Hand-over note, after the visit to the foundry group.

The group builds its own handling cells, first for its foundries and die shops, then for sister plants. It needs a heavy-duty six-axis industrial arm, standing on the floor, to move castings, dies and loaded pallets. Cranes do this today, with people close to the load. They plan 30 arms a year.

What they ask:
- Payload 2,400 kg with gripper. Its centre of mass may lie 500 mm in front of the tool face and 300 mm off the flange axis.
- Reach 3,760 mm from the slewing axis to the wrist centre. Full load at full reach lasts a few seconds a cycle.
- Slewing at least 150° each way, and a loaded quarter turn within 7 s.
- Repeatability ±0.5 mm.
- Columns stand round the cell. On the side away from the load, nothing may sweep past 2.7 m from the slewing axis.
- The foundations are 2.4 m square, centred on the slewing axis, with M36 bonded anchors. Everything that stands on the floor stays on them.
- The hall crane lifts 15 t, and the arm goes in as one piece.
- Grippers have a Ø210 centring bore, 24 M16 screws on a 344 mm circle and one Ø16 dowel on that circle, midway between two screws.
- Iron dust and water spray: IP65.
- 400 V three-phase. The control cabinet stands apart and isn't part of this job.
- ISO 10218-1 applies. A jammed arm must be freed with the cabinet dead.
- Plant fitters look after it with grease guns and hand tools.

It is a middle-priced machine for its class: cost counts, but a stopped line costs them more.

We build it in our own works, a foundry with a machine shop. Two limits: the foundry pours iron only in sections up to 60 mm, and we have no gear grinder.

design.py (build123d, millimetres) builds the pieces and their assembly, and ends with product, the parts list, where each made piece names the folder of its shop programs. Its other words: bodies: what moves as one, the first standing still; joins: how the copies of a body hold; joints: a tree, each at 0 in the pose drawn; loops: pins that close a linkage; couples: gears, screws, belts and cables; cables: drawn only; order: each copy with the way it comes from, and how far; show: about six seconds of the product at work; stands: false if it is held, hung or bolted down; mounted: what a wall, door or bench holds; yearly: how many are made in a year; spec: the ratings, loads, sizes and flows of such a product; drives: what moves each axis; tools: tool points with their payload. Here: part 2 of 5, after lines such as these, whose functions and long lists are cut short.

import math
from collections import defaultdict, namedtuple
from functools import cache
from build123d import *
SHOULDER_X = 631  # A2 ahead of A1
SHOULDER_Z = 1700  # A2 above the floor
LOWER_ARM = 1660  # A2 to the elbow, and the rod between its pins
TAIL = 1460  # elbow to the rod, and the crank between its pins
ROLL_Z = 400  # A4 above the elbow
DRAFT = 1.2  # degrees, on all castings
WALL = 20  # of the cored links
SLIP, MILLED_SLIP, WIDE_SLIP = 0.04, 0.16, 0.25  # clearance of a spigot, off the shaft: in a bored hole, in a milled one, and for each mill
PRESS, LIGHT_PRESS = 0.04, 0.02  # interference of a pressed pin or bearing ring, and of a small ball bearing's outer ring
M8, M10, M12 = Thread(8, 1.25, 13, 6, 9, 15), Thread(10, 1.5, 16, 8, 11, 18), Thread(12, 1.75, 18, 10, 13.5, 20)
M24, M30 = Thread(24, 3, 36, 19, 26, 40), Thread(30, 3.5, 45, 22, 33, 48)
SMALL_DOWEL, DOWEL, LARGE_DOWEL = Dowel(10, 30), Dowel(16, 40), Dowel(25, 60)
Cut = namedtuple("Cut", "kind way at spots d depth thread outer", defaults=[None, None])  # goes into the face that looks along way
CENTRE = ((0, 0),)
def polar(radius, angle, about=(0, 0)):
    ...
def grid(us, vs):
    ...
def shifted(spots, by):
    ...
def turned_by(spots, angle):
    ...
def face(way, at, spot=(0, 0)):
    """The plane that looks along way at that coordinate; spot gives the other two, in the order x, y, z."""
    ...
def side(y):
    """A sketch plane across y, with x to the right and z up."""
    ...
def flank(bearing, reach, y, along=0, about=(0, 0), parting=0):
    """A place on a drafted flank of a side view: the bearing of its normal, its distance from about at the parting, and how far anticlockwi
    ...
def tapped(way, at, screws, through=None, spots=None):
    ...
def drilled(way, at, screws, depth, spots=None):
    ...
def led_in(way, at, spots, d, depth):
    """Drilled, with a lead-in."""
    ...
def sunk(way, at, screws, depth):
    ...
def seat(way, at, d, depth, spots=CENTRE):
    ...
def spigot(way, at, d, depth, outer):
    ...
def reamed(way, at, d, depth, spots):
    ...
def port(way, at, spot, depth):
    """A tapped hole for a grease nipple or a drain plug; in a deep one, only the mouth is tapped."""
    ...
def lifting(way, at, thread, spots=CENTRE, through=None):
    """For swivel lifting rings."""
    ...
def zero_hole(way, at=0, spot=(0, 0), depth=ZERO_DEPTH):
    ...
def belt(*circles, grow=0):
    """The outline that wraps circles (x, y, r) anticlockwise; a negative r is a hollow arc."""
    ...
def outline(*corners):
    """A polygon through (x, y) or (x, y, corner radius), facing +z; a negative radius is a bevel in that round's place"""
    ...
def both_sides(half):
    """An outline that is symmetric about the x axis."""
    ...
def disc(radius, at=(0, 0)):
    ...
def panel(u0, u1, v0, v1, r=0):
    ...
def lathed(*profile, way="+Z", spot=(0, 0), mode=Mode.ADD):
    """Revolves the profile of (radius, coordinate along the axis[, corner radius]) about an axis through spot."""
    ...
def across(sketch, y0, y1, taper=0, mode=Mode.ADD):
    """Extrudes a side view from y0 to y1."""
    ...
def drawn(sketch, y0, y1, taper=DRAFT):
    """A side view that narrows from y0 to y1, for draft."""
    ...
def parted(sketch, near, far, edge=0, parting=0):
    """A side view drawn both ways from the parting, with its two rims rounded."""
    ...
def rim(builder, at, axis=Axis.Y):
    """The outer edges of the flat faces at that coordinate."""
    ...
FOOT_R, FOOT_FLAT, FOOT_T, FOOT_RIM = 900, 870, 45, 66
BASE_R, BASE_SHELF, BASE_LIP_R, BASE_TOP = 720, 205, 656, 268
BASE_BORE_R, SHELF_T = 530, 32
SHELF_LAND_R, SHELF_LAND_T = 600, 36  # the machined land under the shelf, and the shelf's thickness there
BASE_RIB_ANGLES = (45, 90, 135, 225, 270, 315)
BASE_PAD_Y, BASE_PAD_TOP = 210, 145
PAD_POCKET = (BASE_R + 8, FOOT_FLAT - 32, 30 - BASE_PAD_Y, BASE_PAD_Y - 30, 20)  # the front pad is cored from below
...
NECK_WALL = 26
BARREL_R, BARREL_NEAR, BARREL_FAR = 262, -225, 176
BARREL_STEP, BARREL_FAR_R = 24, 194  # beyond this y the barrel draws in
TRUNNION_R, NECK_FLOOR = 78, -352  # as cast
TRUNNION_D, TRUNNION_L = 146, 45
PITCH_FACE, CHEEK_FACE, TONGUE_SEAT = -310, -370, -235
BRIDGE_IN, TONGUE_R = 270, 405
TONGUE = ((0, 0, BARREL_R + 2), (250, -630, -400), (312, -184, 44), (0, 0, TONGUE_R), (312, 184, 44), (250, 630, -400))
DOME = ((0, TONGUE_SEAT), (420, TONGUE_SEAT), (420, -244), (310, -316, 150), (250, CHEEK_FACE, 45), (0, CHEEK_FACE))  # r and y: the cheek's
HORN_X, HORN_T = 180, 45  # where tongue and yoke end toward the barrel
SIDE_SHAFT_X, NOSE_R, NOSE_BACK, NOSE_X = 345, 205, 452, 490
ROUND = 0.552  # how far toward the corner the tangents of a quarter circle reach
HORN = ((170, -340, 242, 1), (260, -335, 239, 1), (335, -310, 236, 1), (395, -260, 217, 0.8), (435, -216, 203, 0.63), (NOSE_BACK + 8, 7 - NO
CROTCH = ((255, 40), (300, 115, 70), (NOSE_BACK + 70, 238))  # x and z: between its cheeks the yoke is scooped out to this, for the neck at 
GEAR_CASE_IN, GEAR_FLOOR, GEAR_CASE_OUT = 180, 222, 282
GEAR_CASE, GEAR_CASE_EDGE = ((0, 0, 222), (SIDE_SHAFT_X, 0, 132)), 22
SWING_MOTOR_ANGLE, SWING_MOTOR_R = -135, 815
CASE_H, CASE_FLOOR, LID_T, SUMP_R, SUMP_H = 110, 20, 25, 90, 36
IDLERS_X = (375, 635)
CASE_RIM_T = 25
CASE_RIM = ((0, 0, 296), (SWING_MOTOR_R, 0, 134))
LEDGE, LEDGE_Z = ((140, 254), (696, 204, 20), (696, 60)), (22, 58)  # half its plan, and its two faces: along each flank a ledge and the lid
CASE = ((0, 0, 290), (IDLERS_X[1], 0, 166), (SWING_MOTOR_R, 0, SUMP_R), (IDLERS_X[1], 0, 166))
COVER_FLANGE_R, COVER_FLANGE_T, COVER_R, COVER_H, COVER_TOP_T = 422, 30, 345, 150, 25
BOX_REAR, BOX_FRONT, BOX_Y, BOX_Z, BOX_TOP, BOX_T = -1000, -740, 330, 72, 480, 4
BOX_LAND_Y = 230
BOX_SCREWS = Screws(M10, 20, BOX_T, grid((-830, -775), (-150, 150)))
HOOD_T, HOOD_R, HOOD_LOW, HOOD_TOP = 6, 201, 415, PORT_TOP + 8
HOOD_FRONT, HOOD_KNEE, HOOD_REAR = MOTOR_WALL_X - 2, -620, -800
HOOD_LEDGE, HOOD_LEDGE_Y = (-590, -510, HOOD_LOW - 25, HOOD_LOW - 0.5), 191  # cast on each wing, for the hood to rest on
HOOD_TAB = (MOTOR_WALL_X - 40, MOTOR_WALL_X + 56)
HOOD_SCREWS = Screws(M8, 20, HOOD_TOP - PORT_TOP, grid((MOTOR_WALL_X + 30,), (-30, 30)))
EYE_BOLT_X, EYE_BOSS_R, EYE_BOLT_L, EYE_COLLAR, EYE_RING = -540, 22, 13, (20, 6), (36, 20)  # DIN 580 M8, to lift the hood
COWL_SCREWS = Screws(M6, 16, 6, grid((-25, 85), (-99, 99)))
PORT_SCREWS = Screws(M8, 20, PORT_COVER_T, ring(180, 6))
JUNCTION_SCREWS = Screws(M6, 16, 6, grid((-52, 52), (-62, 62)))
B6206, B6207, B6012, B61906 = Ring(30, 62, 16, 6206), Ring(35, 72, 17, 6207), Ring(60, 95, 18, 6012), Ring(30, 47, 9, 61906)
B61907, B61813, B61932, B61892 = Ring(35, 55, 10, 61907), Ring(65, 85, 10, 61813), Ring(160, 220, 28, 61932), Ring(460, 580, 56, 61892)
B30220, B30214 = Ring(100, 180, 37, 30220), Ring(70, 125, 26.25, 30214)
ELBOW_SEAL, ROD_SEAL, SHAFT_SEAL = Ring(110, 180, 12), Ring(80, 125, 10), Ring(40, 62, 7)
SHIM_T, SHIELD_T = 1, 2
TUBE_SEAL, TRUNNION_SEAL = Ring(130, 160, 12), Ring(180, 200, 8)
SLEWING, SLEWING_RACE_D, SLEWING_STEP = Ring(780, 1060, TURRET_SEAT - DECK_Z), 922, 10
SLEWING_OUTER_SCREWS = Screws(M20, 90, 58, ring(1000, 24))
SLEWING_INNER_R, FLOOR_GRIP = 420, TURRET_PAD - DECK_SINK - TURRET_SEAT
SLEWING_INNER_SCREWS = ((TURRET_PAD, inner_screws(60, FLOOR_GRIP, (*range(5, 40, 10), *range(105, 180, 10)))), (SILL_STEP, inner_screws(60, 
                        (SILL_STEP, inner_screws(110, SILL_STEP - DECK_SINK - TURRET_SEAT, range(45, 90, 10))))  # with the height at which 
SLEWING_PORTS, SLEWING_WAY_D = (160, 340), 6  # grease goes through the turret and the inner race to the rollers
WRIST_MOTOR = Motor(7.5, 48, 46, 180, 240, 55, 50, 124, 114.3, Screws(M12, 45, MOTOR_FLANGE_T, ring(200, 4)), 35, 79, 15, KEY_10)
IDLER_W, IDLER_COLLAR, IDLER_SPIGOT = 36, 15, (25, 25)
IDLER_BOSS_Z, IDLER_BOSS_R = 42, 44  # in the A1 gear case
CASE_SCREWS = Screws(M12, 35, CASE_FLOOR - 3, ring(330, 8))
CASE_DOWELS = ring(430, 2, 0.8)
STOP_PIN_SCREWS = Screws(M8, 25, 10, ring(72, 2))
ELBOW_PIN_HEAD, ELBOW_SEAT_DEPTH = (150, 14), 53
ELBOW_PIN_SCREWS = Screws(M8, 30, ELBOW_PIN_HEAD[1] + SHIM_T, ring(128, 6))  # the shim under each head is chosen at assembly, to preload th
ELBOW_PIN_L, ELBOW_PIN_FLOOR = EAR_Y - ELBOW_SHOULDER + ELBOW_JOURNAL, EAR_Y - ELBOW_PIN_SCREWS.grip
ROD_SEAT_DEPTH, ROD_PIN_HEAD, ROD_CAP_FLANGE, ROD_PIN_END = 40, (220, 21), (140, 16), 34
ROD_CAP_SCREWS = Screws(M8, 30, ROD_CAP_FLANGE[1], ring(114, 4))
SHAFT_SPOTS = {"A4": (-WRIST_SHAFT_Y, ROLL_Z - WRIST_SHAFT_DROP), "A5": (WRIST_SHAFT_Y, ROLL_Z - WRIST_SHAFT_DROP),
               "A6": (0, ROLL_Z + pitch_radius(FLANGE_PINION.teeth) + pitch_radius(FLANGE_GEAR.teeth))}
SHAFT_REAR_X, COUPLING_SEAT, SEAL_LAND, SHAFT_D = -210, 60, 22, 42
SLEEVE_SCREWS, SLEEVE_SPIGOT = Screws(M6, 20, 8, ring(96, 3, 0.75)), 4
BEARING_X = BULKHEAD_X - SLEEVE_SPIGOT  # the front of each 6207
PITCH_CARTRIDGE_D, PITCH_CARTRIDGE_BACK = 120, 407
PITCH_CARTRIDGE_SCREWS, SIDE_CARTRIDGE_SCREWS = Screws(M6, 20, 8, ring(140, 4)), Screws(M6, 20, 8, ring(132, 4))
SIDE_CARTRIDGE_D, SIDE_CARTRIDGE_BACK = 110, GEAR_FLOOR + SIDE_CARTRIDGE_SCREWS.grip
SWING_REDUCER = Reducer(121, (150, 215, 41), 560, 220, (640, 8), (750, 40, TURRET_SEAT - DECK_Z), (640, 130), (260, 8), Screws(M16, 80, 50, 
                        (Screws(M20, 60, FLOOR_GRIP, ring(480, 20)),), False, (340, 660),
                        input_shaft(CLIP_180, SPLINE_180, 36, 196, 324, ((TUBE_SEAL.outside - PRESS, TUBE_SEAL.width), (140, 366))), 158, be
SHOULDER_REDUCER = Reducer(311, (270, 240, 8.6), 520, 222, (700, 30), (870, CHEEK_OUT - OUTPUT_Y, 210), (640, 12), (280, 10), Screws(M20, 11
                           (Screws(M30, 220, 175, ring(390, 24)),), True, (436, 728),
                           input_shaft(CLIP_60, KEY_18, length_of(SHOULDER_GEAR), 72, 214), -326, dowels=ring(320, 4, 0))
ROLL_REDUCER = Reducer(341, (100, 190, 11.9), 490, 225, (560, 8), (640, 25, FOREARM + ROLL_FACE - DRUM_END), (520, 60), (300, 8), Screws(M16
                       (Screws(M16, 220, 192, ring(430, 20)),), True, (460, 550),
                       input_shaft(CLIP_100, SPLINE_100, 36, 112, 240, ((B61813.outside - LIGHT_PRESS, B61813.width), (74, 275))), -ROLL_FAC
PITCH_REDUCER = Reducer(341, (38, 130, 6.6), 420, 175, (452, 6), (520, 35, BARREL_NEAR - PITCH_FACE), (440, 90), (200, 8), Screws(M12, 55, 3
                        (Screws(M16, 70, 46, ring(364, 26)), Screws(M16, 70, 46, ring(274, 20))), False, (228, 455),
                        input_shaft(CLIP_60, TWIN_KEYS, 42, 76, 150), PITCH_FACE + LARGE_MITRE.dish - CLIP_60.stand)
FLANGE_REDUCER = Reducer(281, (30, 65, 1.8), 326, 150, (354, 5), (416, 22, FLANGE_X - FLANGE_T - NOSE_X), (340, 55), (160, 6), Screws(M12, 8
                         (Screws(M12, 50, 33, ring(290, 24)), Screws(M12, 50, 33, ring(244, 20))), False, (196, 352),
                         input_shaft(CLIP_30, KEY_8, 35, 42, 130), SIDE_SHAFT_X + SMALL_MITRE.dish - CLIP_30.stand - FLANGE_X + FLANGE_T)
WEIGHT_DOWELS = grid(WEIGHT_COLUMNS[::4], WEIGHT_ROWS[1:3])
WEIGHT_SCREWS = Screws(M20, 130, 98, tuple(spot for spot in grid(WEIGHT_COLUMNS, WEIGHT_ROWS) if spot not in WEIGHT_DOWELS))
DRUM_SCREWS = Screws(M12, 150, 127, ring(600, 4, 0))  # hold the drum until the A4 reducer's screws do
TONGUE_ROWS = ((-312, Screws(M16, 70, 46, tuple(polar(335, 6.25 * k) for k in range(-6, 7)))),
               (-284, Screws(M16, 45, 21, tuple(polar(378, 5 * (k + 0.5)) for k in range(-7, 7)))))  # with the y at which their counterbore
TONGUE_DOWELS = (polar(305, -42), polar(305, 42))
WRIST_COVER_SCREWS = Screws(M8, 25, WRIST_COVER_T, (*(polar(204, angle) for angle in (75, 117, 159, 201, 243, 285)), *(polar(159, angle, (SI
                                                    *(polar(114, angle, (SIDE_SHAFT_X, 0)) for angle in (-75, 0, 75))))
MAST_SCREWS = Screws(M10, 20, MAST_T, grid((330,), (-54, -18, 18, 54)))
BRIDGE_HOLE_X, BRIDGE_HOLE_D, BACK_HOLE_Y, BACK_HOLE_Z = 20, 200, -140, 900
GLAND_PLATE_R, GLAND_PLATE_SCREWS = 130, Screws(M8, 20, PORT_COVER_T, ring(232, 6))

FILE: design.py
# ================================================================ outer shapes of the castings
@cache
def base_skin():
    with BuildPart() as base:
        with BuildSketch() as foot:
            Circle(FOOT_R)
            Rectangle(2 * FOOT_FLAT, 2 * FOOT_R + 10, mode=Mode.INTERSECT)
            fillet(foot.vertices(), 150)
        extrude(amount=FOOT_RIM, taper=2)
        fillet(rim(base, FOOT_RIM, Axis.Z), 12)
        lathed((0, FOOT_T), (FOOT_FLAT - 24, FOOT_T, -4), (FOOT_FLAT - 14, FOOT_RIM + 5), (0, FOOT_RIM + 5), mode=Mode.SUBTRACT)
        lathed((0, 10), (BASE_R + 4, 10), (BASE_R, BASE_SHELF, -9), (BASE_LIP_R + 2, BASE_SHELF + 3, -5), (BASE_LIP_R, BASE_TOP, -6), (0, BASE_TOP))
        with BuildPart(mode=Mode.PRIVATE) as rib:
            across(outline((700, 30), (850, 30), (850, 58, 12), (775, 150, 25), (700, 158)), -22, 22)
            extrude(Plane.XY.offset(25) * panel(680, 870, -21, 21), 150, taper=2, mode=Mode.INTERSECT)
            fillet([edge for edge in rib.edges() if edge.bounding_box().size.Y < 10 and edge.center().X > 701 and edge.center().Z > 31], 6)
        add([Rot(0, 0, angle) * rib.part for angle in BASE_RIB_ANGLES])
        with BuildPart(mode=Mode.PRIVATE) as pad:
            extrude(Plane.XY.offset(30) * panel(660, FOOT_FLAT - 5, -BASE_PAD_Y, BASE_PAD_Y, 25), BASE_PAD_TOP - 30, taper=2)
            fillet(rim(pad, BASE_PAD_TOP, Axis.Z), 12)
        add(pad.part)
        extrude(Plane.XY.offset(30) * panel(-FOOT_FLAT + 8, -640, -BOX_LAND_Y, BOX_LAND_Y, 50), BOX_Z - 30, taper=2)
    return base.part


def stop_lug():
    with BuildPart() as lug:
        extrude(Plane.XY.offset(WELL_Z - 2) * panel(-STOP_R[1], -STOP_R[0], -STOP_HALF, STOP_HALF, 8), STOP_TOP - WELL_Z + 2, taper=DRAFT)
    return lug.part


def hand_hole():
    """The hole's middle on its drafted pad, with x level."""
    lean = math.radians(DRAFT)
    return Plane((*polar(HAND_HOLE_R, HAND_HOLE_AT), HAND_HOLE_Z), x_dir=(*polar(1, HAND_HOLE_AT + 90), 0), z_dir=(*polar(math.cos(lean), HAND_HOLE_AT), -math.sin(lean)))


def buffer_seats(stop):
    """Where its buffers stand, square to the face that strikes them."""
    (x, z), = shifted(turned_by((polar(stop.high, stop.bearing, stop.contact),), -stop.angle), stop.about)
    out_x, out_z = polar(-1, stop.bearing - stop.angle)
    return [Plane((x, y, z), x_dir=(out_z, 0, -out_x), z_dir=(out_x, 0, out_z)) for y in stop.ys]


def buffer_post(stop, long):
    return Solid.make_cylinder(BUFFER_BOSS / 2, long, buffer_seats(stop)[0].offset(-long))


def seat_corners(stop, below=0):
    """The side view's two corners of a buffer's seat, anticlockwise about what carries it."""
    at = buffer_seats(stop)[0]
    return [(corner.X, corner.Z) for corner in (at.from_local_coords((way * BUFFER_BOSS / 2, 0, -below)) for way in (1, -1))]


def stop_block():
    with BuildPart() as block:
        across(outline(*((x + SHOULDER_X, z + SHOULDER_Z, r) for x, z, r in STOP_BLOCK), *seat_corners(A2_REAR_STOP)), STOP_BLOCK_Y, A2_REAR_STOP.ys[0] - BUFFER_BOSS / 2)
        extrude(panel(0, *STOP_BLOCK_STEP, 0, 20), 2 * SHOULDER_Z, mode=Mode.SUBTRACT)
        clear = SHOULDER_REDUCER.front[0] / 2 + 16  # of the reducer's case
        lathed((0, 10 - CHEEK_IN), (clear, 10 - CHEEK_IN, -12), (clear, -CHEEK_OUT), (0, -CHEEK_OUT), way="+Y", spot=(SHOULDER_X, SHOULDER_Z), mode=Mode.SUBTRACT)
    return block.part


def sills():
    with BuildPart() as near:
        lathed(*SILL)
        extrude(outline(*((x, -y) for x, y in SILL_PLAN)), SHOULDER_Z, dir=(0, 0, 1), mode=Mode.INTERSECT)
        add(Rot(0, 0, SILL_RAMP_AT) * drawn(outline(*SILL_RAMP), -800, 800, 0), mode=Mode.INTERSECT)
    return [near.part, near.part.mirror(Plane.XZ)]


def bowl(profile, front, half):
    """The apron, or its inside: round about A1, and flat in front."""
    with BuildPart() as apron:
        lathed(*profile)
        add(parted(outline(*front), -half, half), mode=Mode.INTERSECT)
    return apron.part


def apron_panel():
    with BuildPart() as raised:
        add(parted(outline(*APRON_PANEL), -CHEEK_IN, CHEEK_IN))
        extrude(Plane.YZ * outline(*((y, z, *r) for z, y, *r in both_sides(APRON_PANEL_EDGE))), 2 * SHOULDER_X, mode=Mode.INTERSECT)
    return raised.part


def arch():
    with BuildPart() as hollow:
        extrude(Plane.YZ * disc(ARCH_R, (0, ARCH_TOP - ARCH_R)), SKIRT_R + 40)
        Cylinder(SKIRT_R, 2 * SKIRT_TOP, mode=Mode.SUBTRACT)
    return hollow.part


def niche(grow=0):
    """The recess in the skirt, or with its walls."""
    rear, front, low, high = NICHE
    with BuildPart() as recess:
        across(panel(rear - grow, front + grow, low - grow, high + grow, 28 + grow), 0, -SKIRT_R - 40)
        Cylinder(NICHE_R - grow, 2 * SKIRT_TOP, mode=Mode.SUBTRACT)
    return recess.part


def brow():
    """What is taken off the near sill's rear end, to leave a band over the recess."""
    with BuildPart() as relief:
        add(Rot(0, 0, SILL_RAMP_AT) * drawn(panel(200, BROW_END, NICHE[3] - 10, SILL_TOP), -400, -700, 0))
        Cylinder(NICHE_R, 2 * SILL_TOP, mode=Mode.SUBTRACT)
        extrude(Plane.XY.offset(BROW_TOP) * outline(*BROW_PLAN), SILL_TOP - BROW_TOP + 10)
    return relief.part


@cache
def pedestal_skin():
    with BuildPart() as pedestal:
        lathed((0, BASE_SHELF), (PEDESTAL_R - 10, BASE_SHELF), (PEDESTAL_R, BAND_Z - 2, -3), (BAND_R - 4, BAND_Z, -3), (BAND_R, COLLAR_Z, -6),
               (COLLAR_R - 2, COLLAR_Z, -4), (COLLAR_R, COLLAR_TOP, 8), (0, COLLAR_TOP))
        with BuildPart(mode=Mode.PRIVATE) as rib:
            extrude(face("-Z", COLLAR_Z + 5) * panel(590, COLLAR_RIB_R, -COLLAR_RIB_T / 2, COLLAR_RIB_T / 2, 12), COLLAR_Z - BAND_Z + 10, taper=DRAFT)
            fillet(rim(rib, BAND_Z - 5, Axis.Z), 7)
        add([Rot(0, 0, 360 * k / COLLAR_RIBS) * rib.part for k in range(COLLAR_RIBS)])
        add(stop_lug())
        low, high = -HAND_HOLE_PAD - 2, COLLAR_Z - HAND_HOLE_Z + 5
        extrude(hand_hole() * outline((-HAND_HOLE_PAD, low, 60), (HAND_HOLE_PAD, low, 60), (HAND_HOLE_PAD + 10, high), (-HAND_HOLE_PAD - 10, high)), -45)
    return pedestal.part


@cache
def turret_skin():
    with BuildPart() as turret:
        lathed((0, SKIRT_Z), (SKIRT_R, SKIRT_Z), (SKIRT_R, SKIRT_TOP), (0, SKIRT_TOP))
        across(panel(-800, 0, TURRET_FLOOR, 1100), -800, 800, mode=Mode.SUBTRACT)
        lathed((0, TURRET_FLOOR - 5), (TURRET_PAD_R + 5, TURRET_FLOOR - 5), (TURRET_PAD_R, TURRET_PAD), (0, TURRET_PAD))
        add(parted(belt(*CHEEK), -CHEEK_OUT, CHEEK_OUT, edge=12))
        add([bowl(APRON, APRON_FRONT, APRON_Y), apron_panel(), buffer_post(A3_STOP, 60), stop_block(), *sills()])
    return turret.part


@cache
def lower_arm_skin():
    with BuildPart() as arm:
        add(parted(belt(*SHANK), -ARM_Y - 20, FAR_LEG_OUT + 20))
        extrude(Plane.YZ * outline(*SHANK_FRONT), 500, both=True, mode=Mode.INTERSECT)
        fillet(arm.edges().filter_by(lambda e: e.center().Y > ARM_Y - 1 and e.bounding_box().min.Y > ARM_Y - 1 and e.bounding_box().size.Z > 1), ARM_EDGE / 2)
        across(belt(*LEG, grow=LEG_IN * math.tan(math.radians(DRAFT))), LEG_IN, -ARM_Y, DRAFT)
        fillet(rim(arm, -ARM_Y), ARM_EDGE)
        add(parted(disc(EAR_R, (0, LOWER_ARM)), -EAR_Y, EAR_Y, edge=9))
        lathed((0, -OUTPUT_Y), (OUTPUT_BOSS_R, -OUTPUT_Y), (OUTPUT_BOSS_R + 4, -ARM_Y - 1, -9), (OUTPUT_BOSS_R + 30, -ARM_Y + 2), (0, -ARM_Y + 2), way="+Y")
        with BuildPart(mode=Mode.PRIVATE) as striker:
            across(panel(-58, 58, STRIKER_Z - 52, STRIKER_Z + 52, 36), -ARM_Y + 5, STRIKER_Y, 3)
            fillet(rim(striker, STRIKER_Y), 14)
        add(striker.part)
        across(outline(*turned_by(((OUTPUT_BOSS_R - 20, -LUG_HALF), (LUG_R, -LUG_HALF), (LUG_R, LUG_HALF), (LUG_R - 28, LUG_BACK), (OUTPUT_BOSS_R - 50, LUG_BACK)), LUG_AT)), -ARM_Y + 2, LUG_Y, DRAFT)
        across((disc(LUG_R - 12) - disc(LUG_R - 12 - LUG_RIB_T)) & outline((0, 0), polar(2 * LUG_R, LUG_AT), polar(2 * LUG_R, LUG_RIB_END)), -ARM_Y + 2, LUG_RIB_Y, 3)
    return arm.part


def inside_crank(grow=0):
    """What lies between the legs, up to the crank's inner face."""
    corners = ((CRANK_FACE[0][0], 0), *((x, y + grow, *r) for x, y, *r in CRANK_FACE), (CRANK_FACE[-1][0], 0))
    return Solid.extrude(Pos(0, 0, -CRANK_HUB_R - 10) * outline(*corners), (0, 0, 2 * CRANK_HUB_R + 20))


@cache
def crank_skin():
    with BuildPart() as crank:
        across(belt(*CRANK), CRANK_IN, CRANK_ARM_OUT, DRAFT)
        fillet(rim(crank, CRANK_ARM_OUT), 10)
        lathed((0, CRANK_IN), (CRANK_ROOT_R - 12, CRANK_IN), (CRANK_HUB_R - 6, CRANK_HUB_OUT - 30, 80), (CRANK_HUB_R, CRANK_HUB_OUT, -3), (CRANK_COLLAR_R + 1, CRANK_HUB_OUT),
               (CRANK_COLLAR_R - 1, OUTPUT_Y), (0, OUTPUT_Y), way="+Y")
        add(inside_crank(), mode=Mode.SUBTRACT)
    return crank.part


@cache
def counterweight_skin():
    with BuildPart() as weight:
        add(parted(panel(WEIGHT_REAR, WEIGHT_FRONT + 8, WEIGHT_LOW, WEIGHT_HIGH, 26), -WEIGHT_Y - 5, WEIGHT_Y + 5))
        plan = ((WEIGHT_KNEE, WEIGHT_Y), (WEIGHT_FRONT + 45, WEIGHT_NOSE_Y - 20))
        extrude(outline((-2600, -WEIGHT_Y), *((x, -y) for x, y in plan), *plan[::-1], (-2600, WEIGHT_Y)), 400, both=True, mode=Mode.INTERSECT)
        chamfer(weight.edges().filter_by(lambda e: min(abs(v.Y) for v in e.vertices()) > WEIGHT_NOSE_Y - 40), 8)
        add(parted(outline(*JAWS), PRONG_NEAR, CRANK_IN, edge=8))
        for way in (-1, 1):
            across(panel(*WEIGHT_NOTCH, 10), way * WEIGHT_Y, way * (WEIGHT_Y - 12), 10, mode=Mode.SUBTRACT)
    return weight.part


@cache
def rod_skin():
    """Upright from its lower pin."""
    with BuildPart() as rod:
        add(parted(belt((0, 0, EYE_R), (ROD_HALF + 200, 170, -200), (ROD_HALF + 200, LOWER_ARM - 170, -200), (0, LOWER_ARM, EYE_R),
                        (-ROD_HALF - 200, LOWER_ARM - 170, -200), (-ROD_HALF - 200, 170, -200)), EYE_NEAR, EYE_FAR, parting=ROD_PARTING))
        flare = ((EYE_FAR + 10, 85), (ROD_FAR, 175, 140))
        extrude(Plane.YZ * outline(*flare, *((y, LOWER_ARM - z, *r) for y, z, *r in flare[::-1]), (100, LOWER_ARM - 85), (100, 85)), 150, both=True, mode=Mode.SUBTRACT)
        for low, high in ((190, LOWER_ARM / 2 - 12), (LOWER_ARM / 2 + 12, LOWER_ARM - 190)):
            for y, way in ((EYE_NEAR - 1, -1), (ROD_FAR + 60, 1)):
                with BuildPart(mode=Mode.PRIVATE) as pocket:
                    floor = ROD_PARTING + way * ROD_WEB / 2
                    across(panel(-ROD_HALF + 22, ROD_HALF - 22, low, high, 24), y, floor, 3)
                    chamfer(rim(pocket, floor), 5)
                add(pocket.part, mode=Mode.SUBTRACT)
    return rod.part


def chin_lug():
    return parted(outline(*CHIN_LUG), -CHIN_LUG_Y, CHIN_LUG_Y)

@cache
def upper_arm_skin():
    with BuildPart() as arm:
        add(parted(belt(*BEAM), -BEAM_Y, BEAM_Y, edge=10))
        extrude(outline((-1700, PRONG_FAR), (TAIL_TAPER[0], PRONG_FAR, 200), (TAIL_TAPER[1] + 30, BEAM_Y + 10), (-1700, BEAM_Y + 10)), 600, both=True, mode=Mode.SUBTRACT)
        lathed((0, MOTOR_WALL_X), (TUBE_R, MOTOR_WALL_X), (TUBE_R, BELL_X - 8, 25), (DRUM_R - 20, BELL_X, 30), (DRUM_R - 7, BULKHEAD_X + 25, 150), (DRUM_R - 6, BELL_STEP_X - 2),
               (DRUM_R - 1, BELL_STEP_X + 2), (DRUM_R, BELL_END - 3), (DRUM_R - 3, BELL_END), (0, BELL_END), way="+X", spot=(0, ROLL_Z))
        add(chin_lug())
        lathed((0, ROLL_Z), (PORT_R + 12, ROLL_Z), (PORT_R, PORT_TOP), (0, PORT_TOP), spot=(PORT_X, 0))
        add(parted(panel(MOTOR_WALL_X + 4, PORT_X - 40, ROLL_Z + 100, PORT_TOP + 6, 4), -HOOD_LAND_Y, HOOD_LAND_Y))
        across(panel(MOTOR_WALL_X - 10, 100, PORT_TOP, 700), -150, 150, mode=Mode.SUBTRACT)
        for x, z, high, wide in PADS:
            for way in (-1, 1) if x > CHANNEL_X / 2 else (-1,):
                with BuildPart(mode=Mode.PRIVATE) as pad:
                    across(belt((x, z - (high - wide) / 2, wide / 2), (x, z + (high - wide) / 2, wide / 2)), way * (BEAM_Y - 2), way * (BEAM_Y + 8), 10)
                    fillet(rim(pad, way * (BEAM_Y + 8)), 4)
                add(pad.part)
    return arm.part


def oval(x, near, far, high, square=ROUND):
    """A section across x, from y = near to far."""
    return Face(Wire([Edge.make_bezier((x, 0, z), (x, full * y, z), (x, y, full * z), (x, y, 0)) for y, full in ((near, square), (far, ROUND)) for z in (high, -high)]))


def neck(less=0):
    with BuildPart() as tube:
        loft([oval(x, less - wide, wide - less, high - less) for x, wide, high in NECK])
    return tube.part


@cache
def wrist_body_skin():
    with BuildPart() as body:
        lathed((0, ROLL_FACE), (ROLL_FLANGE_R, ROLL_FACE), (ROLL_FLANGE_R, NECK_X - 1, -6), (0, NECK_X + 5), way="+X")
        lathed((0, BARREL_NEAR), (BARREL_R - 4, BARREL_NEAR), (BARREL_R + 1, 0), (BARREL_R, BARREL_STEP, 20), (BARREL_FAR_R + 8, BARREL_STEP + 22, -16), (BARREL_FAR_R, BARREL_FAR, -11),
               (TRUNNION_R + 1, BARREL_FAR), (TRUNNION_R, GEAR_FLOOR), (0, GEAR_FLOOR), way="+Y")
        add(neck())
    return body.part


@cache
def wrist_cheek_skin():
    with BuildPart() as cheek:
        across(belt(*TONGUE), TONGUE_SEAT, CHEEK_FACE - 5, DRAFT)
        lathed(*DOME, way="+Y", mode=Mode.INTERSECT)
    return cheek.part


def crotch():
    with BuildPart() as scoop:
        across(outline(*both_sides((*CROTCH, (CROTCH[-1][0], 400), (0, 400)))), TONGUE_SEAT + HORN_T, GEAR_CASE_IN)
        fillet([edge for edge in rim(scoop, TONGUE_SEAT + HORN_T) if CROTCH[0][0] - 1 < edge.center().X < CROTCH[-1][0] - 1 and abs(edge.center().Z) < 300], 30)
    return scoop.part


@cache
def yoke_skin():
    with BuildPart() as yoke:
        loft([oval(x, near, NOSE_R - 7, high, square) for x, near, high, square in HORN])
        split(bisect_by=side(TONGUE_SEAT), keep=Keep.BOTTOM)
        with BuildPart() as case:
            across(belt(*GEAR_CASE), GEAR_CASE_IN, GEAR_CASE_OUT, DRAFT)
            fillet(rim(case, GEAR_CASE_IN), GEAR_CASE_EDGE)
        lathed((0, NOSE_BACK), (NOSE_R, NOSE_BACK, 5), (NOSE_R, NOSE_X), (0, NOSE_X), way="+X")
    return yoke.part


def hood_shell(less=0):
    """The hood, or its inside: half a round that carries the arm's tube on, and slopes down behind the motors."""
    front = HOOD_FRONT + less
    with BuildPart() as shell:
        lathed((0, front), (HOOD_R - less, front), (HOOD_R - less, HOOD_KNEE + less / 3, 160 - less), (105 - less / 2, HOOD_REAR + 30 + less, 70 - less), (0, HOOD_REAR + less), way="+X", spot=(0, ROLL_Z))
        split(bisect_by=Plane.XY.offset(HOOD_LOW - less))
    return shell.part


@cache
def hood_skin():
    with BuildPart() as hood:
        extrude(Plane.XY.offset(HOOD_TOP - 30) * panel(*HOOD_TAB, 6 - HOOD_LAND_Y, HOOD_LAND_Y - 6, 14), 30, taper=3)
        across(panel(HOOD_FRONT, 0, ROLL_Z, PORT_TOP), -HOOD_R, HOOD_R, mode=Mode.SUBTRACT)
        lathed((0, HOOD_TOP - 30), (EYE_BOSS_R + 2, HOOD_TOP - 30), (EYE_BOSS_R, HOOD_TOP), (0, HOOD_TOP), spot=(EYE_BOLT_X, 0))
        add(hood_shell())
    return hood.part


@cache
def gear_case_skin():
    with BuildPart() as case:
        extrude(face("-Z", CASE_H) * belt(*CASE_RIM), CASE_RIM_T, taper=DRAFT)
        extrude(face("-Z", CASE_H - 10) * belt(*CASE), CASE_H - 10, taper=DRAFT)
        extrude(face("-Z", LEDGE_Z[1]) * outline(*both_sides(LEDGE)), LEDGE_Z[1] - LEDGE_Z[0], taper=DRAFT)
        lathed((0, -SUMP_H), (SUMP_R - 6, -SUMP_H, 8), (SUMP_R - 4, 10), (0, 10), spot=(SWING_MOTOR_R, 0))
    return case.part


@cache
def shoulder_cover_skin():
    with BuildPart() as cover:
        lathed((0, 0), (COVER_FLANGE_R, 0), (COVER_FLANGE_R - 1, COVER_FLANGE_T), (COVER_R + 3, COVER_FLANGE_T, -7), (COVER_R - 3, COVER_H, 14), (0, COVER_H))
    return cover.part


# ================================================================ what the cores leave hollow, and what is machined
def dowelled(way, at, spots, size=DOWEL):
    return reamed(way, at, size.d, size.length / 2 + 2, spots)


@cache
def base_room():
    with BuildPart() as room:
        extrude(Plane.XY.offset(-10) * panel(*PAD_POCKET), BASE_PAD_TOP - 20, taper=2)
        under, land = BASE_SHELF - SHELF_T, BASE_SHELF - SHELF_LAND_T
        lathed((0, -30), (BASE_R - 20, -30), (BASE_R - 24, under, -10), (SHELF_LAND_R + 8, under), (SHELF_LAND_R, land), (BASE_BORE_R, land), (BASE_BORE_R - 2, BASE_TOP + 30), (0, BASE_TOP + 30))
    return room.part


BASE_CUTS = (seat("+Z", BASE_TOP, PEDESTAL_SPIGOT_D, BASE_TOP - BASE_SHELF), led_in("-Z", BASE_SHELF - SHELF_LAND_T, PEDESTAL_SCREWS.spots, PEDESTAL_SCREWS.thread.clear, SHELF_LAND_T),
             reamed("+Z", BASE_SHELF, DOWEL.d, SHELF_LAND_T, PEDESTAL_DOWEL),
             Cut("sink", "+Z", FOOT_T, ANCHORS, ANCHOR_SPOT_D, 2), led_in("-Z", 0, ANCHORS, ANCHOR_D, FOOT_T - 2), tapped("+Z", BOX_Z, BOX_SCREWS),
             lifting("+Z", FOOT_T, M30, BASE_LIFTS, FOOT_T))


@cache
def pedestal_room():
    with BuildPart() as room:
        flange, deck = BASE_SHELF + PEDESTAL_FLANGE_T, DECK_Z - DECK_T
        lathed((0, BASE_SHELF - 30), (BASE_BORE_R, BASE_SHELF - 30), (BASE_BORE_R, flange), (PEDESTAL_R - 10 - WALL + 2, flange, -7), (PEDESTAL_R - WALL + 6, deck, -18),
               (300, deck), (300, WELL_Z), (WELL_R - 1, WELL_Z, -4), (WELL_R + 1, COLLAR_TOP + 30), (0, COLLAR_TOP + 30))
        add(stop_lug(), mode=Mode.SUBTRACT)
        extrude(hand_hole().offset(1) * disc(PORT_D / 2), -70)
    return room.part


PEDESTAL_CUTS = (spigot("-Z", BASE_SHELF, PEDESTAL_SPIGOT_D - 2 * WIDE_SLIP, BASE_TOP - BASE_SHELF + 2, 2 * PEDESTAL_R),
                 tapped("-Z", BASE_SHELF, PEDESTAL_SCREWS, PEDESTAL_FLANGE_T), dowelled("-Z", BASE_SHELF, PEDESTAL_DOWEL),
                 seat("+Z", WELL_Z, SLEWING.outside, WELL_Z - DECK_Z), seat("+Z", DECK_Z, SWING_REDUCER.rear[0], DECK_T),
                 tapped("+Z", DECK_Z, SLEWING_OUTER_SCREWS, DECK_T), tapped("+Z", DECK_Z, SWING_REDUCER.case_screws, DECK_T),
                 Cut("drill", "-X", -PEDESTAL_R, HARNESS_HOLES, HARNESS_HOLE_D, 100), tapped(hand_hole(), 0, PORT_SCREWS), zero_hole("+Z", STOP_TOP, A1_ZERO))


@cache
def turret_room():
    with BuildPart() as room:
        add(bowl(TROUGH, TROUGH_FRONT, CHEEK_IN))
        extrude(Plane.YZ.offset(240) * panel(-CHEEK_IN, CHEEK_IN, LIP_Z, 2300, LIP_R), 1000)
        across(panel(-900, 260, TURRET_FLOOR, 2300), -CHEEK_IN, CHEEK_IN)
        across(panel(LIP_X, 1200, 1300, 1500), -CHEEK_IN, CHEEK_IN)
        extrude(Plane.XY.offset(TURRET_FLOOR) * (disc(SKIRT_R - 24) & panel(0, 700, -CHEEK_IN, CHEEK_IN)), 200)
        for way, pocket in ((-1, CHEEK_POCKET), (1, FAR_CHEEK_POCKET)):
            across(outline(*pocket) - disc(CHEEK_R - 20, (SHOULDER_X, SHOULDER_Z)), way * (CHEEK_IN - 5), way * (CHEEK_OUT - WALL))
        across(disc(SHOULDER_REDUCER.front[0] / 2 + 16, (SHOULDER_X, SHOULDER_Z)), -CHEEK_OUT + 60, CHEEK_OUT - 60)
        lathed((0, TURRET_FLOOR - 5), (TURRET_PAD_R + 5, TURRET_FLOOR - 5), (TURRET_PAD_R, TURRET_PAD), (0, TURRET_PAD), mode=Mode.SUBTRACT)
        lathed((0, SKIRT_Z - 30), (SKIRT_R - WALL + 2, SKIRT_Z - 30), (SKIRT_R - WALL, TURRET_UNDER, -6), (TURRET_BOSS_R + 4, TURRET_UNDER), (TURRET_BOSS_R, TURRET_BOSS_Z),
               (SLEWING.bore / 2 + 8, TURRET_BOSS_Z), (SLEWING.bore / 2 + 4, TURRET_WEB, -6), (SWING_REDUCER.carrier / 2 + 8, TURRET_WEB, -6), (SWING_REDUCER.carrier / 2 + 4, TURRET_BOSS_Z), (0, TURRET_BOSS_Z))
        across(outline(*SKIRT_BEVEL), *SKIRT_BEVEL_Y)
        add([buffer_post(A3_STOP, 60), stop_block(), *sills(), niche(NICHE_WALL) & Solid.make_cylinder(SKIRT_R, TURRET_UNDER + 10)], mode=Mode.SUBTRACT)
        add([niche(), brow(), arch()])
    return room.part


def buffer_taps(stops):
    return [tapped(at, 0, BUFFER_STUD) for stop in stops for at in buffer_seats(stop)]


SHOULDER = ((SHOULDER_X, SHOULDER_Z),)
SLEWING_NIPPLES = tuple(polar(SLEWING_INNER_R, angle) for angle in SLEWING_PORTS)
TURRET_SCREWS = (*SLEWING_INNER_SCREWS, (TURRET_PAD, *SWING_REDUCER.carrier_screws))
TURRET_CUTS = (seat("-Z", TURRET_BOSS_Z, SLEWING_RACE_D, TURRET_SEAT - TURRET_BOSS_Z), seat("-Z", TURRET_SEAT, SWING_REDUCER.pilot[0], TURRET_PAD - TURRET_SEAT),
               *(cut for top, screws in TURRET_SCREWS
                 for cut in (sunk("+Z", top, screws, top - TURRET_SEAT - screws.grip), drilled("+Z", TURRET_SEAT + screws.grip, screws, screws.grip))),
               tapped("+Z", TURRET_PAD, CASE_SCREWS, spots=turned_by(CASE_SCREWS.spots, SWING_MOTOR_ANGLE)), dowelled("+Z", TURRET_PAD, turned_by(CASE_DOWELS, SWING_MOTOR_ANGLE)),
               *(cut for way, y in (("-Y", -CHEEK_OUT), ("+Y", CHEEK_OUT))
                 for cut in (seat(way, y, SHOULDER_REDUCER.front[0], 60, SHOULDER), Cut("drill", way, y, (MOTOR_CABLE_HOLE,), HARNESS_HOLE_D, WALL),
                             tapped(way, y, SHOULDER_REDUCER.case_screws, spots=shifted(SHOULDER_REDUCER.case_screws.spots, SHOULDER[0])))),
               *(cut for way in (-1, 1) for cut in (lifting(flank(CHEEK_LIFT_AT, CHEEK_R, way * CHEEK_LIFT_Y, about=SHOULDER[0]), 0, M24),
                                                    *(Cut("tap", flank(bearing, CHEEK_R, way * CHEEK_HOLE_Y, about=SHOULDER[0]), 0, CENTRE, M12.d, 16, M12) for bearing in CHEEK_HOLES))),
               lifting("+Z", TURRET_FLOOR, M24, (FLOOR_LIFT,), TURRET_FLOOR - TURRET_UNDER), *buffer_taps([A2_REAR_STOP, A3_STOP]), tapped(buffer_seats(A2_FRONT_STOP)[0], 0, STOP_PAD_SCREWS),
               tapped("+Z", TURRET_PAD, MAST_SCREWS, TURRET_PAD - TURRET_WEB),
               *(port("+Z", TURRET_FLOOR, spot, TURRET_FLOOR - TURRET_SEAT) for spot in SLEWING_NIPPLES),
               Cut("drill", "+Z", TURRET_FLOOR, (STOP_PIN_AT,), STOP_PIN_HOLE, TURRET_FLOOR - TURRET_UNDER), tapped("+Z", TURRET_FLOOR, STOP_PIN_SCREWS, spots=shifted(STOP_PIN_SCREWS.spots, STOP_PIN_AT)),
               zero_hole("+Z", TURRET_FLOOR, A1_ZERO, TURRET_FLOOR - TURRET_UNDER), zero_hole("+Y", -CHEEK_IN, (SHOULDER_X, SHOULDER_Z + A2_ZERO_Z)),
               zero_hole("-Y", CHEEK_IN, shifted((A3_ZERO,), SHOULDER[0])[0]))


def arm_gaps(grow=0):
    """The fork for the upper arm with its ramp for the tail, and the gap for the crank with its ramp."""
    with BuildPart() as gaps:
        across(outline((-260, 960 - 2 * grow), (-40 + grow, FORK_FLOOR - grow, 30), (RECESS_X - grow, FORK_FLOOR - grow, 20), (RECESS_X - grow, RECESS_Z - grow, 14),
                       (260, RECESS_Z - grow), (260, 2000), (-260, 2000)), -FORK_Y - grow, FORK_Y + grow)
        extrude(Plane.YZ * panel(LEG_IN - grow, FAR_LEG_IN + grow, -500, LEG_TOP + grow, 14), 500, both=True)
        across(outline((110 + grow, LEG_TOP - 50), (-260, 960 + 2 * grow), (-400, 960 + 2 * grow), (-400, LEG_TOP - 50)), CRANK_IN - 10 - grow, CRANK_ARM_OUT + 10 + grow)
    return gaps.part


@cache
def lower_arm_room():
    with BuildPart() as room:
        add(parted(belt(*SHANK, grow=-WALL), LEG_IN + WALL, FAR_LEG_OUT))
        across(belt(*LEG, grow=(LEG_IN + WALL) * math.tan(math.radians(DRAFT)) - LEG_WALL), LEG_IN + WALL, -ARM_Y + WALL, DRAFT)
        extrude(Plane.YZ * outline((-500, 300), (FAR_LEG_OUT - WALL, 300), (FAR_LEG_OUT - WALL, 400, 380), (ARM_Y - WALL, 978, 1500), (ARM_Y - WALL, LOWER_ARM - 120), (-500, LOWER_ARM - 120)),
                400, both=True, mode=Mode.INTERSECT)
        add(arm_gaps(WALL), mode=Mode.SUBTRACT)
        add(arm_gaps())
        for way in (-1, 1):
            extrude(Plane.YZ * Pos(WALL - ARM_Y, STRIKER_Z + way * STRIKER_RIB_PITCH / 2) * outline(*STRIKER_RIB), LEG_R, both=True, mode=Mode.SUBTRACT)
        add(buffer_post(CRANK_STOP, 105), mode=Mode.SUBTRACT)
        across(outline(*seat_corners(TAIL_STOP), seat_corners(TAIL_STOP, 112)[1], seat_corners(TAIL_STOP, 32)[0]), -FORK_Y - 5, FORK_Y + 5, mode=Mode.SUBTRACT)
        lathed((0, LEG_TOP - 10), (BRIDGE_HOLE_D / 2, LEG_TOP - 10), (BRIDGE_HOLE_D / 2, LEG_TOP + 40), (0, LEG_TOP + 40), spot=(BRIDGE_HOLE_X, 0))
        extrude(arm_back().offset(1) * disc(PORT_D / 2), -2 * WALL)
        lathed((0, FORK_FLOOR - 60), (45, FORK_FLOOR - 60), (45, FORK_FLOOR + 10), (0, FORK_FLOOR + 10), spot=(45, 0))
        lathed((0, -OUTPUT_Y - 30), (112, -OUTPUT_Y - 30), (112, OUTPUT_WALL - OUTPUT_Y), (OUTPUT_BOSS_R - 28, OUTPUT_WALL - OUTPUT_Y, -8), (OUTPUT_BOSS_R - 26, -ARM_Y + 26, -7),
               (LEG_R - 42, -ARM_Y + 26, -14), (LEG_R - 38, LEG_IN + 5), (B61892.outside / 2 - 14, LEG_IN + 5), (B61892.outside / 2 - 14, FAR_LEG_OUT + 30), (0, FAR_LEG_OUT + 30), way="+Y")
    return room.part


def arm_back():
    """The lower arm's rear wall, where the harness leaves it."""
    lean = math.radians(DRAFT)
    return Plane((-BACK_HOLE_Y * math.tan(lean) - ARM_HALF, BACK_HOLE_Y, BACK_HOLE_Z), x_dir=(0, 0, 1), z_dir=(-math.cos(lean), -math.sin(lean), 0))


def carrier_joint(way, at, through=None):
    """The pilot, threads and dowel holes for a shoulder reducer's carrier."""
    unit = SHOULDER_REDUCER
    return (seat(way, at, unit.pilot[0], unit.pilot[1] + 2), *(tapped(way, at, screws, through) for screws in unit.carrier_screws), dowelled(way, at, unit.dowels, LARGE_DOWEL))


ELBOW = ((0, LOWER_ARM),)
HARNESS_PORTS = (face("-Z", LEG_TOP, (BRIDGE_HOLE_X, 0)), arm_back())
ELBOW_PIN_SEATS = tuple(seat(way, out * ELBOW_PIN_FLOOR, ELBOW_SEAL.bore, ELBOW_PIN_FLOOR - FORK_Y, ELBOW) for way, out in (("-Y", -1), ("+Y", 1)))  # bored in line, through both ears
LOWER_ARM_CUTS = (*carrier_joint("-Y", -OUTPUT_Y, OUTPUT_WALL), seat("+Y", FAR_LEG_OUT, B61892.outside - PRESS, B61892.width), *ELBOW_PIN_SEATS,
                  *(cut for way, y, inward in (("-Y", -EAR_Y, ELBOW_PIN_SCREWS.grip), ("+Y", EAR_Y, -ELBOW_PIN_SCREWS.grip))
                    for cut in (seat(way, y, ELBOW_PIN_HEAD[0], abs(inward), ELBOW),
                                tapped(way, y + inward, ELBOW_PIN_SCREWS, spots=shifted(ELBOW_PIN_SCREWS.spots, ELBOW[0])))),
                  *(tapped(plane, 0, GLAND_PLATE_SCREWS, LEG_WALL) for plane in HARNESS_PORTS), *buffer_taps(ARM_STOPS), zero_hole("-Y", -ARM_Y, (0, A2_ZERO_Z)))


@cache
def crank_room():
    with BuildPart() as room:
        lathed((0, CRANK_IN), (128, CRANK_IN), (132, OUTPUT_Y + 30), (0, OUTPUT_Y + 30), way="+Y")
        add(inside_crank(40), mode=Mode.SUBTRACT)
    return room.part


CRANK_CUTS = (spigot("+Y", OUTPUT_Y, B61892.bore, OUTPUT_Y - FAR_LEG_OUT + B61892.width, 2 * CRANK_COLLAR_R + 6), *carrier_joint("+Y", OUTPUT_Y),
              zero_hole("+Y", CRANK_ARM_OUT, A3_ZERO), sunk("+Y", CRANK_ARM_OUT, WEIGHT_SCREWS, CRANK_ARM_OUT - CRANK_IN - WEIGHT_SCREWS.grip),
              drilled("+Y", CRANK_IN + WEIGHT_SCREWS.grip, WEIGHT_SCREWS, WEIGHT_SCREWS.grip), dowelled("-Y", CRANK_IN, WEIGHT_DOWELS, LARGE_DOWEL))


def rod_slot(up, reach):
    """The room in which the rod's eye swings; up: 1 if the rod leaves upward."""
    flanks = [polar(reach, 90 * up + way * ROD_SWING * up, (-TAIL, 0)) for way in (-1, 1)]
    return belt((-TAIL, 0, EYE_R + 8), *((*spot, EYE_R + 8) for spot in flanks[::up]))


WEIGHT_CELLS = ((panel(-2412, -2085, 215, 442, 40), 120), (outline((-2030, 215, 30), (-1800, 215, 30), (-1800, 302, 30), (-2030, 412, 30)), 120),
                (panel(-2412, -2085, -160, 160, 40), 120), (panel(-2030, -1800, -160, 160, 40), 5))  # plan and roof; those beyond y = 200 have a twin on the near side
WEIGHT_POCKET = ((-1720, -196, 12), (-1646, -100, 30), (-1400, -100, 60), (-1350, 0, 100), (-1372, 112, 40), (-1590, 178, 40), (-1720, 175, 40))


@cache
def counterweight_room():
    with BuildPart() as room:
        for plan, roof in WEIGHT_CELLS:
            cell = Solid.extrude(Pos(0, 0, WEIGHT_LOW - 30) * plan, (0, 0, roof - WEIGHT_LOW + 30))
            add([cell, cell.mirror(Plane.XZ)] if plan.bounding_box().min.Y > 0 else cell)
        across(rod_slot(1, 700), SLOT_NEAR, SLOT_FAR)
        across(outline(*JAWS_RELIEF), PRONG_NEAR - 1, JAWS_RELIEF_Y)
        across(outline(*WEIGHT_POCKET), CRANK_IN + 1, PRONG_FAR, 2)
    return room.part


ROD_PIN_AT = ((-TAIL, 0),)
FORK_CUTS = (seat("-Y", PRONG_NEAR, ROD_SEAL.bore, SLOT_NEAR - PRONG_NEAR, ROD_PIN_AT), seat("+Y", PRONG_FAR, ROD_SEAL.bore, PRONG_FAR - SLOT_FAR, ROD_PIN_AT),
             tapped("+Y", PRONG_FAR, ROD_CAP_SCREWS, spots=shifted(ROD_CAP_SCREWS.spots, ROD_PIN_AT[0])))
COUNTERWEIGHT_CUTS = (*FORK_CUTS, tapped("+Y", CRANK_IN, WEIGHT_SCREWS), dowelled("+Y", CRANK_IN, WEIGHT_DOWELS, LARGE_DOWEL),
                      *(lifting(flank(90, WEIGHT_HIGH, way * WEIGHT_LIFT_Y, -WEIGHT_LIFT_X), 0, M24) for way in (-1, 1)))
ROD_EYES = ((0, 0), (0, LOWER_ARM))


@cache
def rod_room():
    with BuildPart() as room:
        for eye in ROD_EYES:
            across(disc(55, eye), EYE_NEAR - 30, EYE_FAR + 30)
    return room.part


ROD_PORTS = tuple(flank(180 + way * ROD_PORT_AT, EYE_R, ROD_PORT_Y, way * ROD_PORT_ALONG, eye, ROD_PARTING) for way, eye in zip((-1, 1), ROD_EYES))
ROD_CUTS = (seat("-Y", EYE_NEAR, B30214.outside - PRESS, ROD_SEAT_DEPTH, ROD_EYES), seat("+Y", EYE_FAR, B30214.outside - PRESS, ROD_SEAT_DEPTH, ROD_EYES),
            *(port(plane, 0, CENTRE[0], 60) for plane in ROD_PORTS))


def chin_recess(grow=0):
    """The hollow between the two ribs under the front of the upper arm."""
    return drawn(outline((150, -160), (420, 115), (400 + grow, 178 + grow, 10), (360 - grow, 172 + grow, 10), (118 - grow, -72 + grow, 20)), -165 - grow, 165 + grow, 0)

@cache
def upper_arm_room():
    with BuildPart() as room:
        add(parted(belt(*BEAM, grow=-WALL), -WING_IN, WING_IN))
        across(panel(CHANNEL_X, MOTOR_WALL_X, JUNCTION_Z, 700), -WING_IN, WING_IN)
        extrude(outline((-1700, -300), (-1130, -300), (-1130, PRONG_FAR + 45), (TAIL_TAPER[1] + 40, BEAM_Y - 12), (TAIL_TAPER[1] + 40, 300), (-1700, 300)), 800, both=True, mode=Mode.SUBTRACT)
        across(panel(*ROOF_X, JUNCTION_Z - WALL, JUNCTION_Z), -300, 300, mode=Mode.SUBTRACT)
        across(outline((ROOF_X[0], JUNCTION_Z), (TAIL_TAPER[1], JUNCTION_Z, 80), (ROOF_X[1], 450), (ROOF_X[0], 450)), -WING_IN, 300)
        lathed((0, MOTOR_WALL_X + 5), (TUBE_R - WALL, MOTOR_WALL_X + 5), (TUBE_R - WALL, BULKHEAD_X - BULKHEAD_T), (0, BULKHEAD_X - BULKHEAD_T), way="+X", spot=(0, ROLL_Z))
        across(panel(MOTOR_WALL_X, MOTOR_WALL_X + MOTOR_WALL_T, -200, 700), -300, 300, mode=Mode.SUBTRACT)
        with BuildSketch(Plane.YZ.offset(MOTOR_WALL_X)):
            with Locations(*SHAFT_SPOTS.values()):
                RectangleRounded(WRIST_MOTOR.frame + 16, WRIST_MOTOR.frame + 16, 30)
                RectangleRounded(2 * MOTOR_LAND, 2 * MOTOR_LAND, 16, mode=Mode.SUBTRACT)
        extrude(amount=MOTOR_RELIEF)
        add(chin_recess(WALL), mode=Mode.SUBTRACT)
        for way in (-1, 1):
            across(disc(120), way * 150, way * 300, mode=Mode.SUBTRACT)
            across(panel(*HOOD_LEDGE, 6), way * HOOD_LEDGE_Y, way * BEAM_Y, mode=Mode.SUBTRACT)
        add(chin_recess())
        across(disc(B30220.outside / 2 - 10), -BEAM_Y - 30, BEAM_Y + 30)
        across(rod_slot(-1, 500), SLOT_NEAR, SLOT_FAR)
        lathed((0, ROLL_Z), (PORT_D / 2, ROLL_Z), (PORT_D / 2, PORT_TOP + 30), (0, PORT_TOP + 30), spot=(PORT_X, 0))
        lathed((0, BULKHEAD_X), (DRUM_R - 36, BULKHEAD_X, -18), (DRUM_R - 26, BELL_END - 50, -7), (266, BELL_END - 50), (266, BELL_END + 30), (0, BELL_END + 30), way="+X", spot=(0, ROLL_Z))
    return room.part


def bell_port(angle):
    y, z = polar(DRUM_R - 0.7, angle, (0, ROLL_Z))
    return Plane((BULKHEAD_X + 70, y, z), x_dir=(1, 0, 0), z_dir=(0, *polar(1, angle)))


ROLL_AXIS, DRUM_SPIGOT = ((0, ROLL_Z),), (550, 10)
SHAFTS = tuple(SHAFT_SPOTS.values())
BELL_PORTS = (bell_port(180), bell_port(270))
UPPER_ARM_CUTS = (*FORK_CUTS, *(seat(way, y, B30220.outside - PRESS, ELBOW_SEAT_DEPTH + SHIELD_T) for way, y in (("-Y", -BEAM_Y), ("+Y", BEAM_Y))),
                  seat("-X", MOTOR_WALL_X, WRIST_MOTOR.pilot, MOTOR_WALL_T, SHAFTS),
                  tapped("-X", MOTOR_WALL_X, WRIST_MOTOR.screws, spots=tuple(spot for at in SHAFTS for spot in shifted(WRIST_MOTOR.screws.spots, at)), through=MOTOR_WALL_T),
                  seat("+X", BELL_END, DRUM_SPIGOT[0], DRUM_SPIGOT[1] + 1, ROLL_AXIS), *(tapped("+X", BELL_END, screws, spots=shifted(screws.spots, ROLL_AXIS[0])) for screws in (ROLL_REDUCER.case_screws, DRUM_SCREWS)),
                  seat("+X", BULKHEAD_X, B6207.outside - LIGHT_PRESS, SLEEVE_SPIGOT + B6207.width, SHAFTS), seat("+X", BEARING_X - B6207.width, SHAFT_SEAL.outside, SHAFT_SEAL.width + 3, SHAFTS),
                  Cut("drill", "+X", BEARING_X - B6207.width - SHAFT_SEAL.width - 3, SHAFTS, SHAFT_D + 4, 20),
                  tapped("+X", BULKHEAD_X, SLEEVE_SCREWS, spots=tuple(spot for at in SHAFTS for spot in shifted(SLEEVE_SCREWS.spots, at))),
                  tapped("+Z", PORT_TOP, PORT_SCREWS, spots=shifted(PORT_SCREWS.spots, (PORT_X, 0))), tapped("+Z", PORT_TOP, HOOD_SCREWS),
                  *(tapped("+Z", JUNCTION_Z, screws, spots=shifted(screws.spots, (JUNCTION_X, JUNCTION_Y))) for screws in (JUNCTION_SCREWS, COWL_SCREWS)),
                  Cut("drill", "+Z", JUNCTION_Z, (JUNCTION_HOLE,), JUNCTION_HOLE_D, JUNCTION_Z + 25), *(port(plane, 0, CENTRE[0], 36) for plane in BELL_PORTS))


@cache
def drum_skin():
    """Its axis is z, from the face that meets the upper arm."""
    with BuildPart() as drum:
        long = DRUM_END - BELL_END
        lathed((0, -DRUM_SPIGOT[1]), (DRUM_SPIGOT[0] / 2 + 5, -DRUM_SPIGOT[1]), (DRUM_SPIGOT[0] / 2 + 5, 0), (DRUM_R - 2, 0), (DRUM_R + 1, 3), (DRUM_R - 2, long, -5), (0, long))
    return drum.part


@cache
def drum_room():
    with BuildPart() as room:
        lathed((0, -40), (254, -40), (254, 170), (0, 170))
    return room.part


DRUM_CUTS = (spigot("-Z", -DRUM_SPIGOT[1], DRUM_SPIGOT[0] - 2 * WIDE_SLIP, DRUM_SPIGOT[1], DRUM_SPIGOT[0] + 20), seat("+Z", DRUM_END - BELL_END, ROLL_REDUCER.rear[0], ROLL_REDUCER.rear[1] + 2),
             drilled("+Z", DRUM_END - BELL_END, ROLL_REDUCER.case_screws, DRUM_END - BELL_END),
             sunk("+Z", DRUM_END - BELL_END, DRUM_SCREWS, DRUM_END - BELL_END - DRUM_SCREWS.grip), drilled("+Z", DRUM_SCREWS.grip, DRUM_SCREWS, DRUM_SCREWS.grip), zero_hole("+X", DRUM_R - 0.8, (0, 95)))


@cache
def wrist_body_room():
    with BuildPart() as room:
        add(neck(NECK_WALL))
        split(bisect_by=Plane.YZ.offset(NECK_FLOOR))
        seat_end = BARREL_NEAR + 55
        lathed((0, BARREL_NEAR - 30), (200, BARREL_NEAR - 30), (200, seat_end), (BARREL_R - 26, seat_end, -6), (BARREL_R - 24, BARREL_STEP - 20, -9), (BARREL_FAR_R - 18, BARREL_STEP + 2, -28),
               (BARREL_FAR_R - 24, BARREL_FAR - 24, -14), (0, BARREL_FAR - 24), way="+Y")
    return room.part


PITCH_CARTRIDGE_SEAT = -PITCH_CARTRIDGE_BACK + PITCH_CARTRIDGE_SCREWS.grip
NECK_PORT = Plane((NECK[2][0], NECK[2][1] + 0.1, 0), z_dir=(0.25, 1, 0))
BARREL_PORT = Plane((0, -100, 1 - BARREL_R), z_dir=(0, -0.02, -1))
WRIST_BODY_CUTS = (seat("-X", ROLL_FACE, ROLL_REDUCER.pilot[0], PITCH_CARTRIDGE_SEAT - ROLL_FACE), seat("-X", PITCH_CARTRIDGE_SEAT, PITCH_CARTRIDGE_D, NECK_FLOOR - PITCH_CARTRIDGE_SEAT),
                   tapped("-X", ROLL_FACE, ROLL_REDUCER.carrier_screws[0]), tapped("-X", PITCH_CARTRIDGE_SEAT, PITCH_CARTRIDGE_SCREWS),
                   seat("-Y", BARREL_NEAR, PITCH_REDUCER.rear[0], 55), tapped("-Y", BARREL_NEAR, PITCH_REDUCER.case_screws),
                   spigot("+Y", GEAR_FLOOR, TRUNNION_D - MILLED_SLIP, TRUNNION_L, 2 * TRUNNION_R + 6),
                   seat("+Y", GEAR_FLOOR, SIDE_CARTRIDGE_D, GEAR_FLOOR - BARREL_FAR + 24), tapped("+Y", GEAR_FLOOR, SIDE_CARTRIDGE_SCREWS),
                   *(port(plane, 0, CENTRE[0], 36) for plane in (NECK_PORT, BARREL_PORT)), zero_hole("+Y", ROLL_FLANGE_R, (ROLL_FACE + 14, 0)), zero_hole("+Z", BARREL_FAR_R + 3, (0, 140)))


def barrel_space(y0, y1):
    """What the yoke and its cheek leave free round the barrel."""
    return drawn(disc(BRIDGE_IN) + panel(-300, HORN_X, -300, 300), y0, y1, 0)


@cache
def wrist_cheek_room():
    return barrel_space(PITCH_FACE, TONGUE_SEAT + 30)


WRIST_CHEEK_CUTS = (seat("+Y", PITCH_FACE, PITCH_REDUCER.pilot[0], 10), dowelled("+Y", TONGUE_SEAT, TONGUE_DOWELS),
                    *(cut for screws in PITCH_REDUCER.carrier_screws
                      for cut in (sunk("-Y", CHEEK_FACE, screws, PITCH_FACE - CHEEK_FACE - screws.grip), drilled("-Y", PITCH_FACE - screws.grip, screws, screws.grip))),
                    *(cut for top, screws in TONGUE_ROWS
                      for cut in (sunk("-Y", top, screws, TONGUE_SEAT - top - screws.grip), drilled("-Y", TONGUE_SEAT - screws.grip, screws, screws.grip))))


@cache
def yoke_room():
    with BuildPart() as room:
        add([barrel_space(TONGUE_SEAT - 30, GEAR_CASE_IN), crotch()])
        across(belt(*GEAR_CASE, grow=-33), GEAR_CASE_OUT + 1, GEAR_FLOOR, DRAFT)
        lathed((0, BRIDGE_IN + 17), (70, BRIDGE_IN + 17, -14), (142, NOSE_BACK - 40, -28), (142, NOSE_X + 30), (0, NOSE_X + 30), way="+X")
        across(disc(SIDE_CARTRIDGE_D / 2 + 3, (SIDE_SHAFT_X, 0)), 0, GEAR_FLOOR - 80)
    return room.part


SIDE_SHAFT_AT, SIDE_IDLER_AT = ((SIDE_SHAFT_X, 0),), ((SIDE_SHAFT_X / 2, 0),)
SCOOP = Edge.make_line(CROTCH[1][:2], CROTCH[2])
NOSE_PORTS = tuple(Plane(((SCOOP @ 0.4).X, 0, way * (SCOOP @ 0.4).Y), z_dir=(-(SCOOP % 0).Y, 0, way * (SCOOP % 0).X)) for way in (1, -1))  # both are plugged, as a nipple would meet the wrist body
YOKE_CUTS = (*(tapped("-Y", TONGUE_SEAT, screws) for _, screws in TONGUE_ROWS), dowelled("-Y", TONGUE_SEAT, TONGUE_DOWELS), tapped("+Y", GEAR_CASE_OUT, WRIST_COVER_SCREWS),
             seat("+Y", GEAR_FLOOR, B61932.outside - PRESS, B61932.width + 4), seat("+Y", GEAR_FLOOR - B61932.width - 4, TRUNNION_SEAL.outside, 10),
             seat("+Y", GEAR_FLOOR, SIDE_CARTRIDGE_D, 80, SIDE_SHAFT_AT), tapped("+Y", GEAR_FLOOR, SIDE_CARTRIDGE_SCREWS, spots=shifted(SIDE_CARTRIDGE_SCREWS.spots, SIDE_SHAFT_AT[0])),
             reamed("+Y", GEAR_FLOOR, IDLER_SPIGOT[0], IDLER_SPIGOT[1] + 3, SIDE_IDLER_AT),
             seat("+X", NOSE_X, FLANGE_REDUCER.rear[0], FLANGE_REDUCER.rear[1] + 3), tapped("+X", NOSE_X, FLANGE_REDUCER.case_screws),
             *(port(plane, 0, CENTRE[0], 40) for plane in NOSE_PORTS), zero_hole("+Z", GEAR_CASE[0][2] - 0.5, (0, GEAR_FLOOR - 10)), zero_hole("+Z", NOSE_R, (NOSE_X - 18, 0)))


@cache
def gear_case_room():
    with BuildPart() as room:
        extrude(face("-Z", CASE_H + 1) * belt(*CASE, grow=-24), CASE_H + 1 - CASE_FLOOR, taper=DRAFT)
        lathed((0, -SUMP_H + 16), (SUMP_R - 30, -SUMP_H + 16, -8), (SUMP_R - 28, 40), (0, 40), spot=(SWING_MOTOR_R, 0))
        lathed((0, -30), (110, -30), (110, 40), (0, 40))
        for x in IDLERS_X:
            lathed((0, 0), (IDLER_BOSS_R + 6, 0), (IDLER_BOSS_R, IDLER_BOSS_Z), (0, IDLER_BOSS_Z), spot=(x, 0), mode=Mode.SUBTRACT)
    return room.part


IDLERS_AT, SWING_MOTOR_AT = grid(IDLERS_X, (0,)), ((SWING_MOTOR_R, 0),)
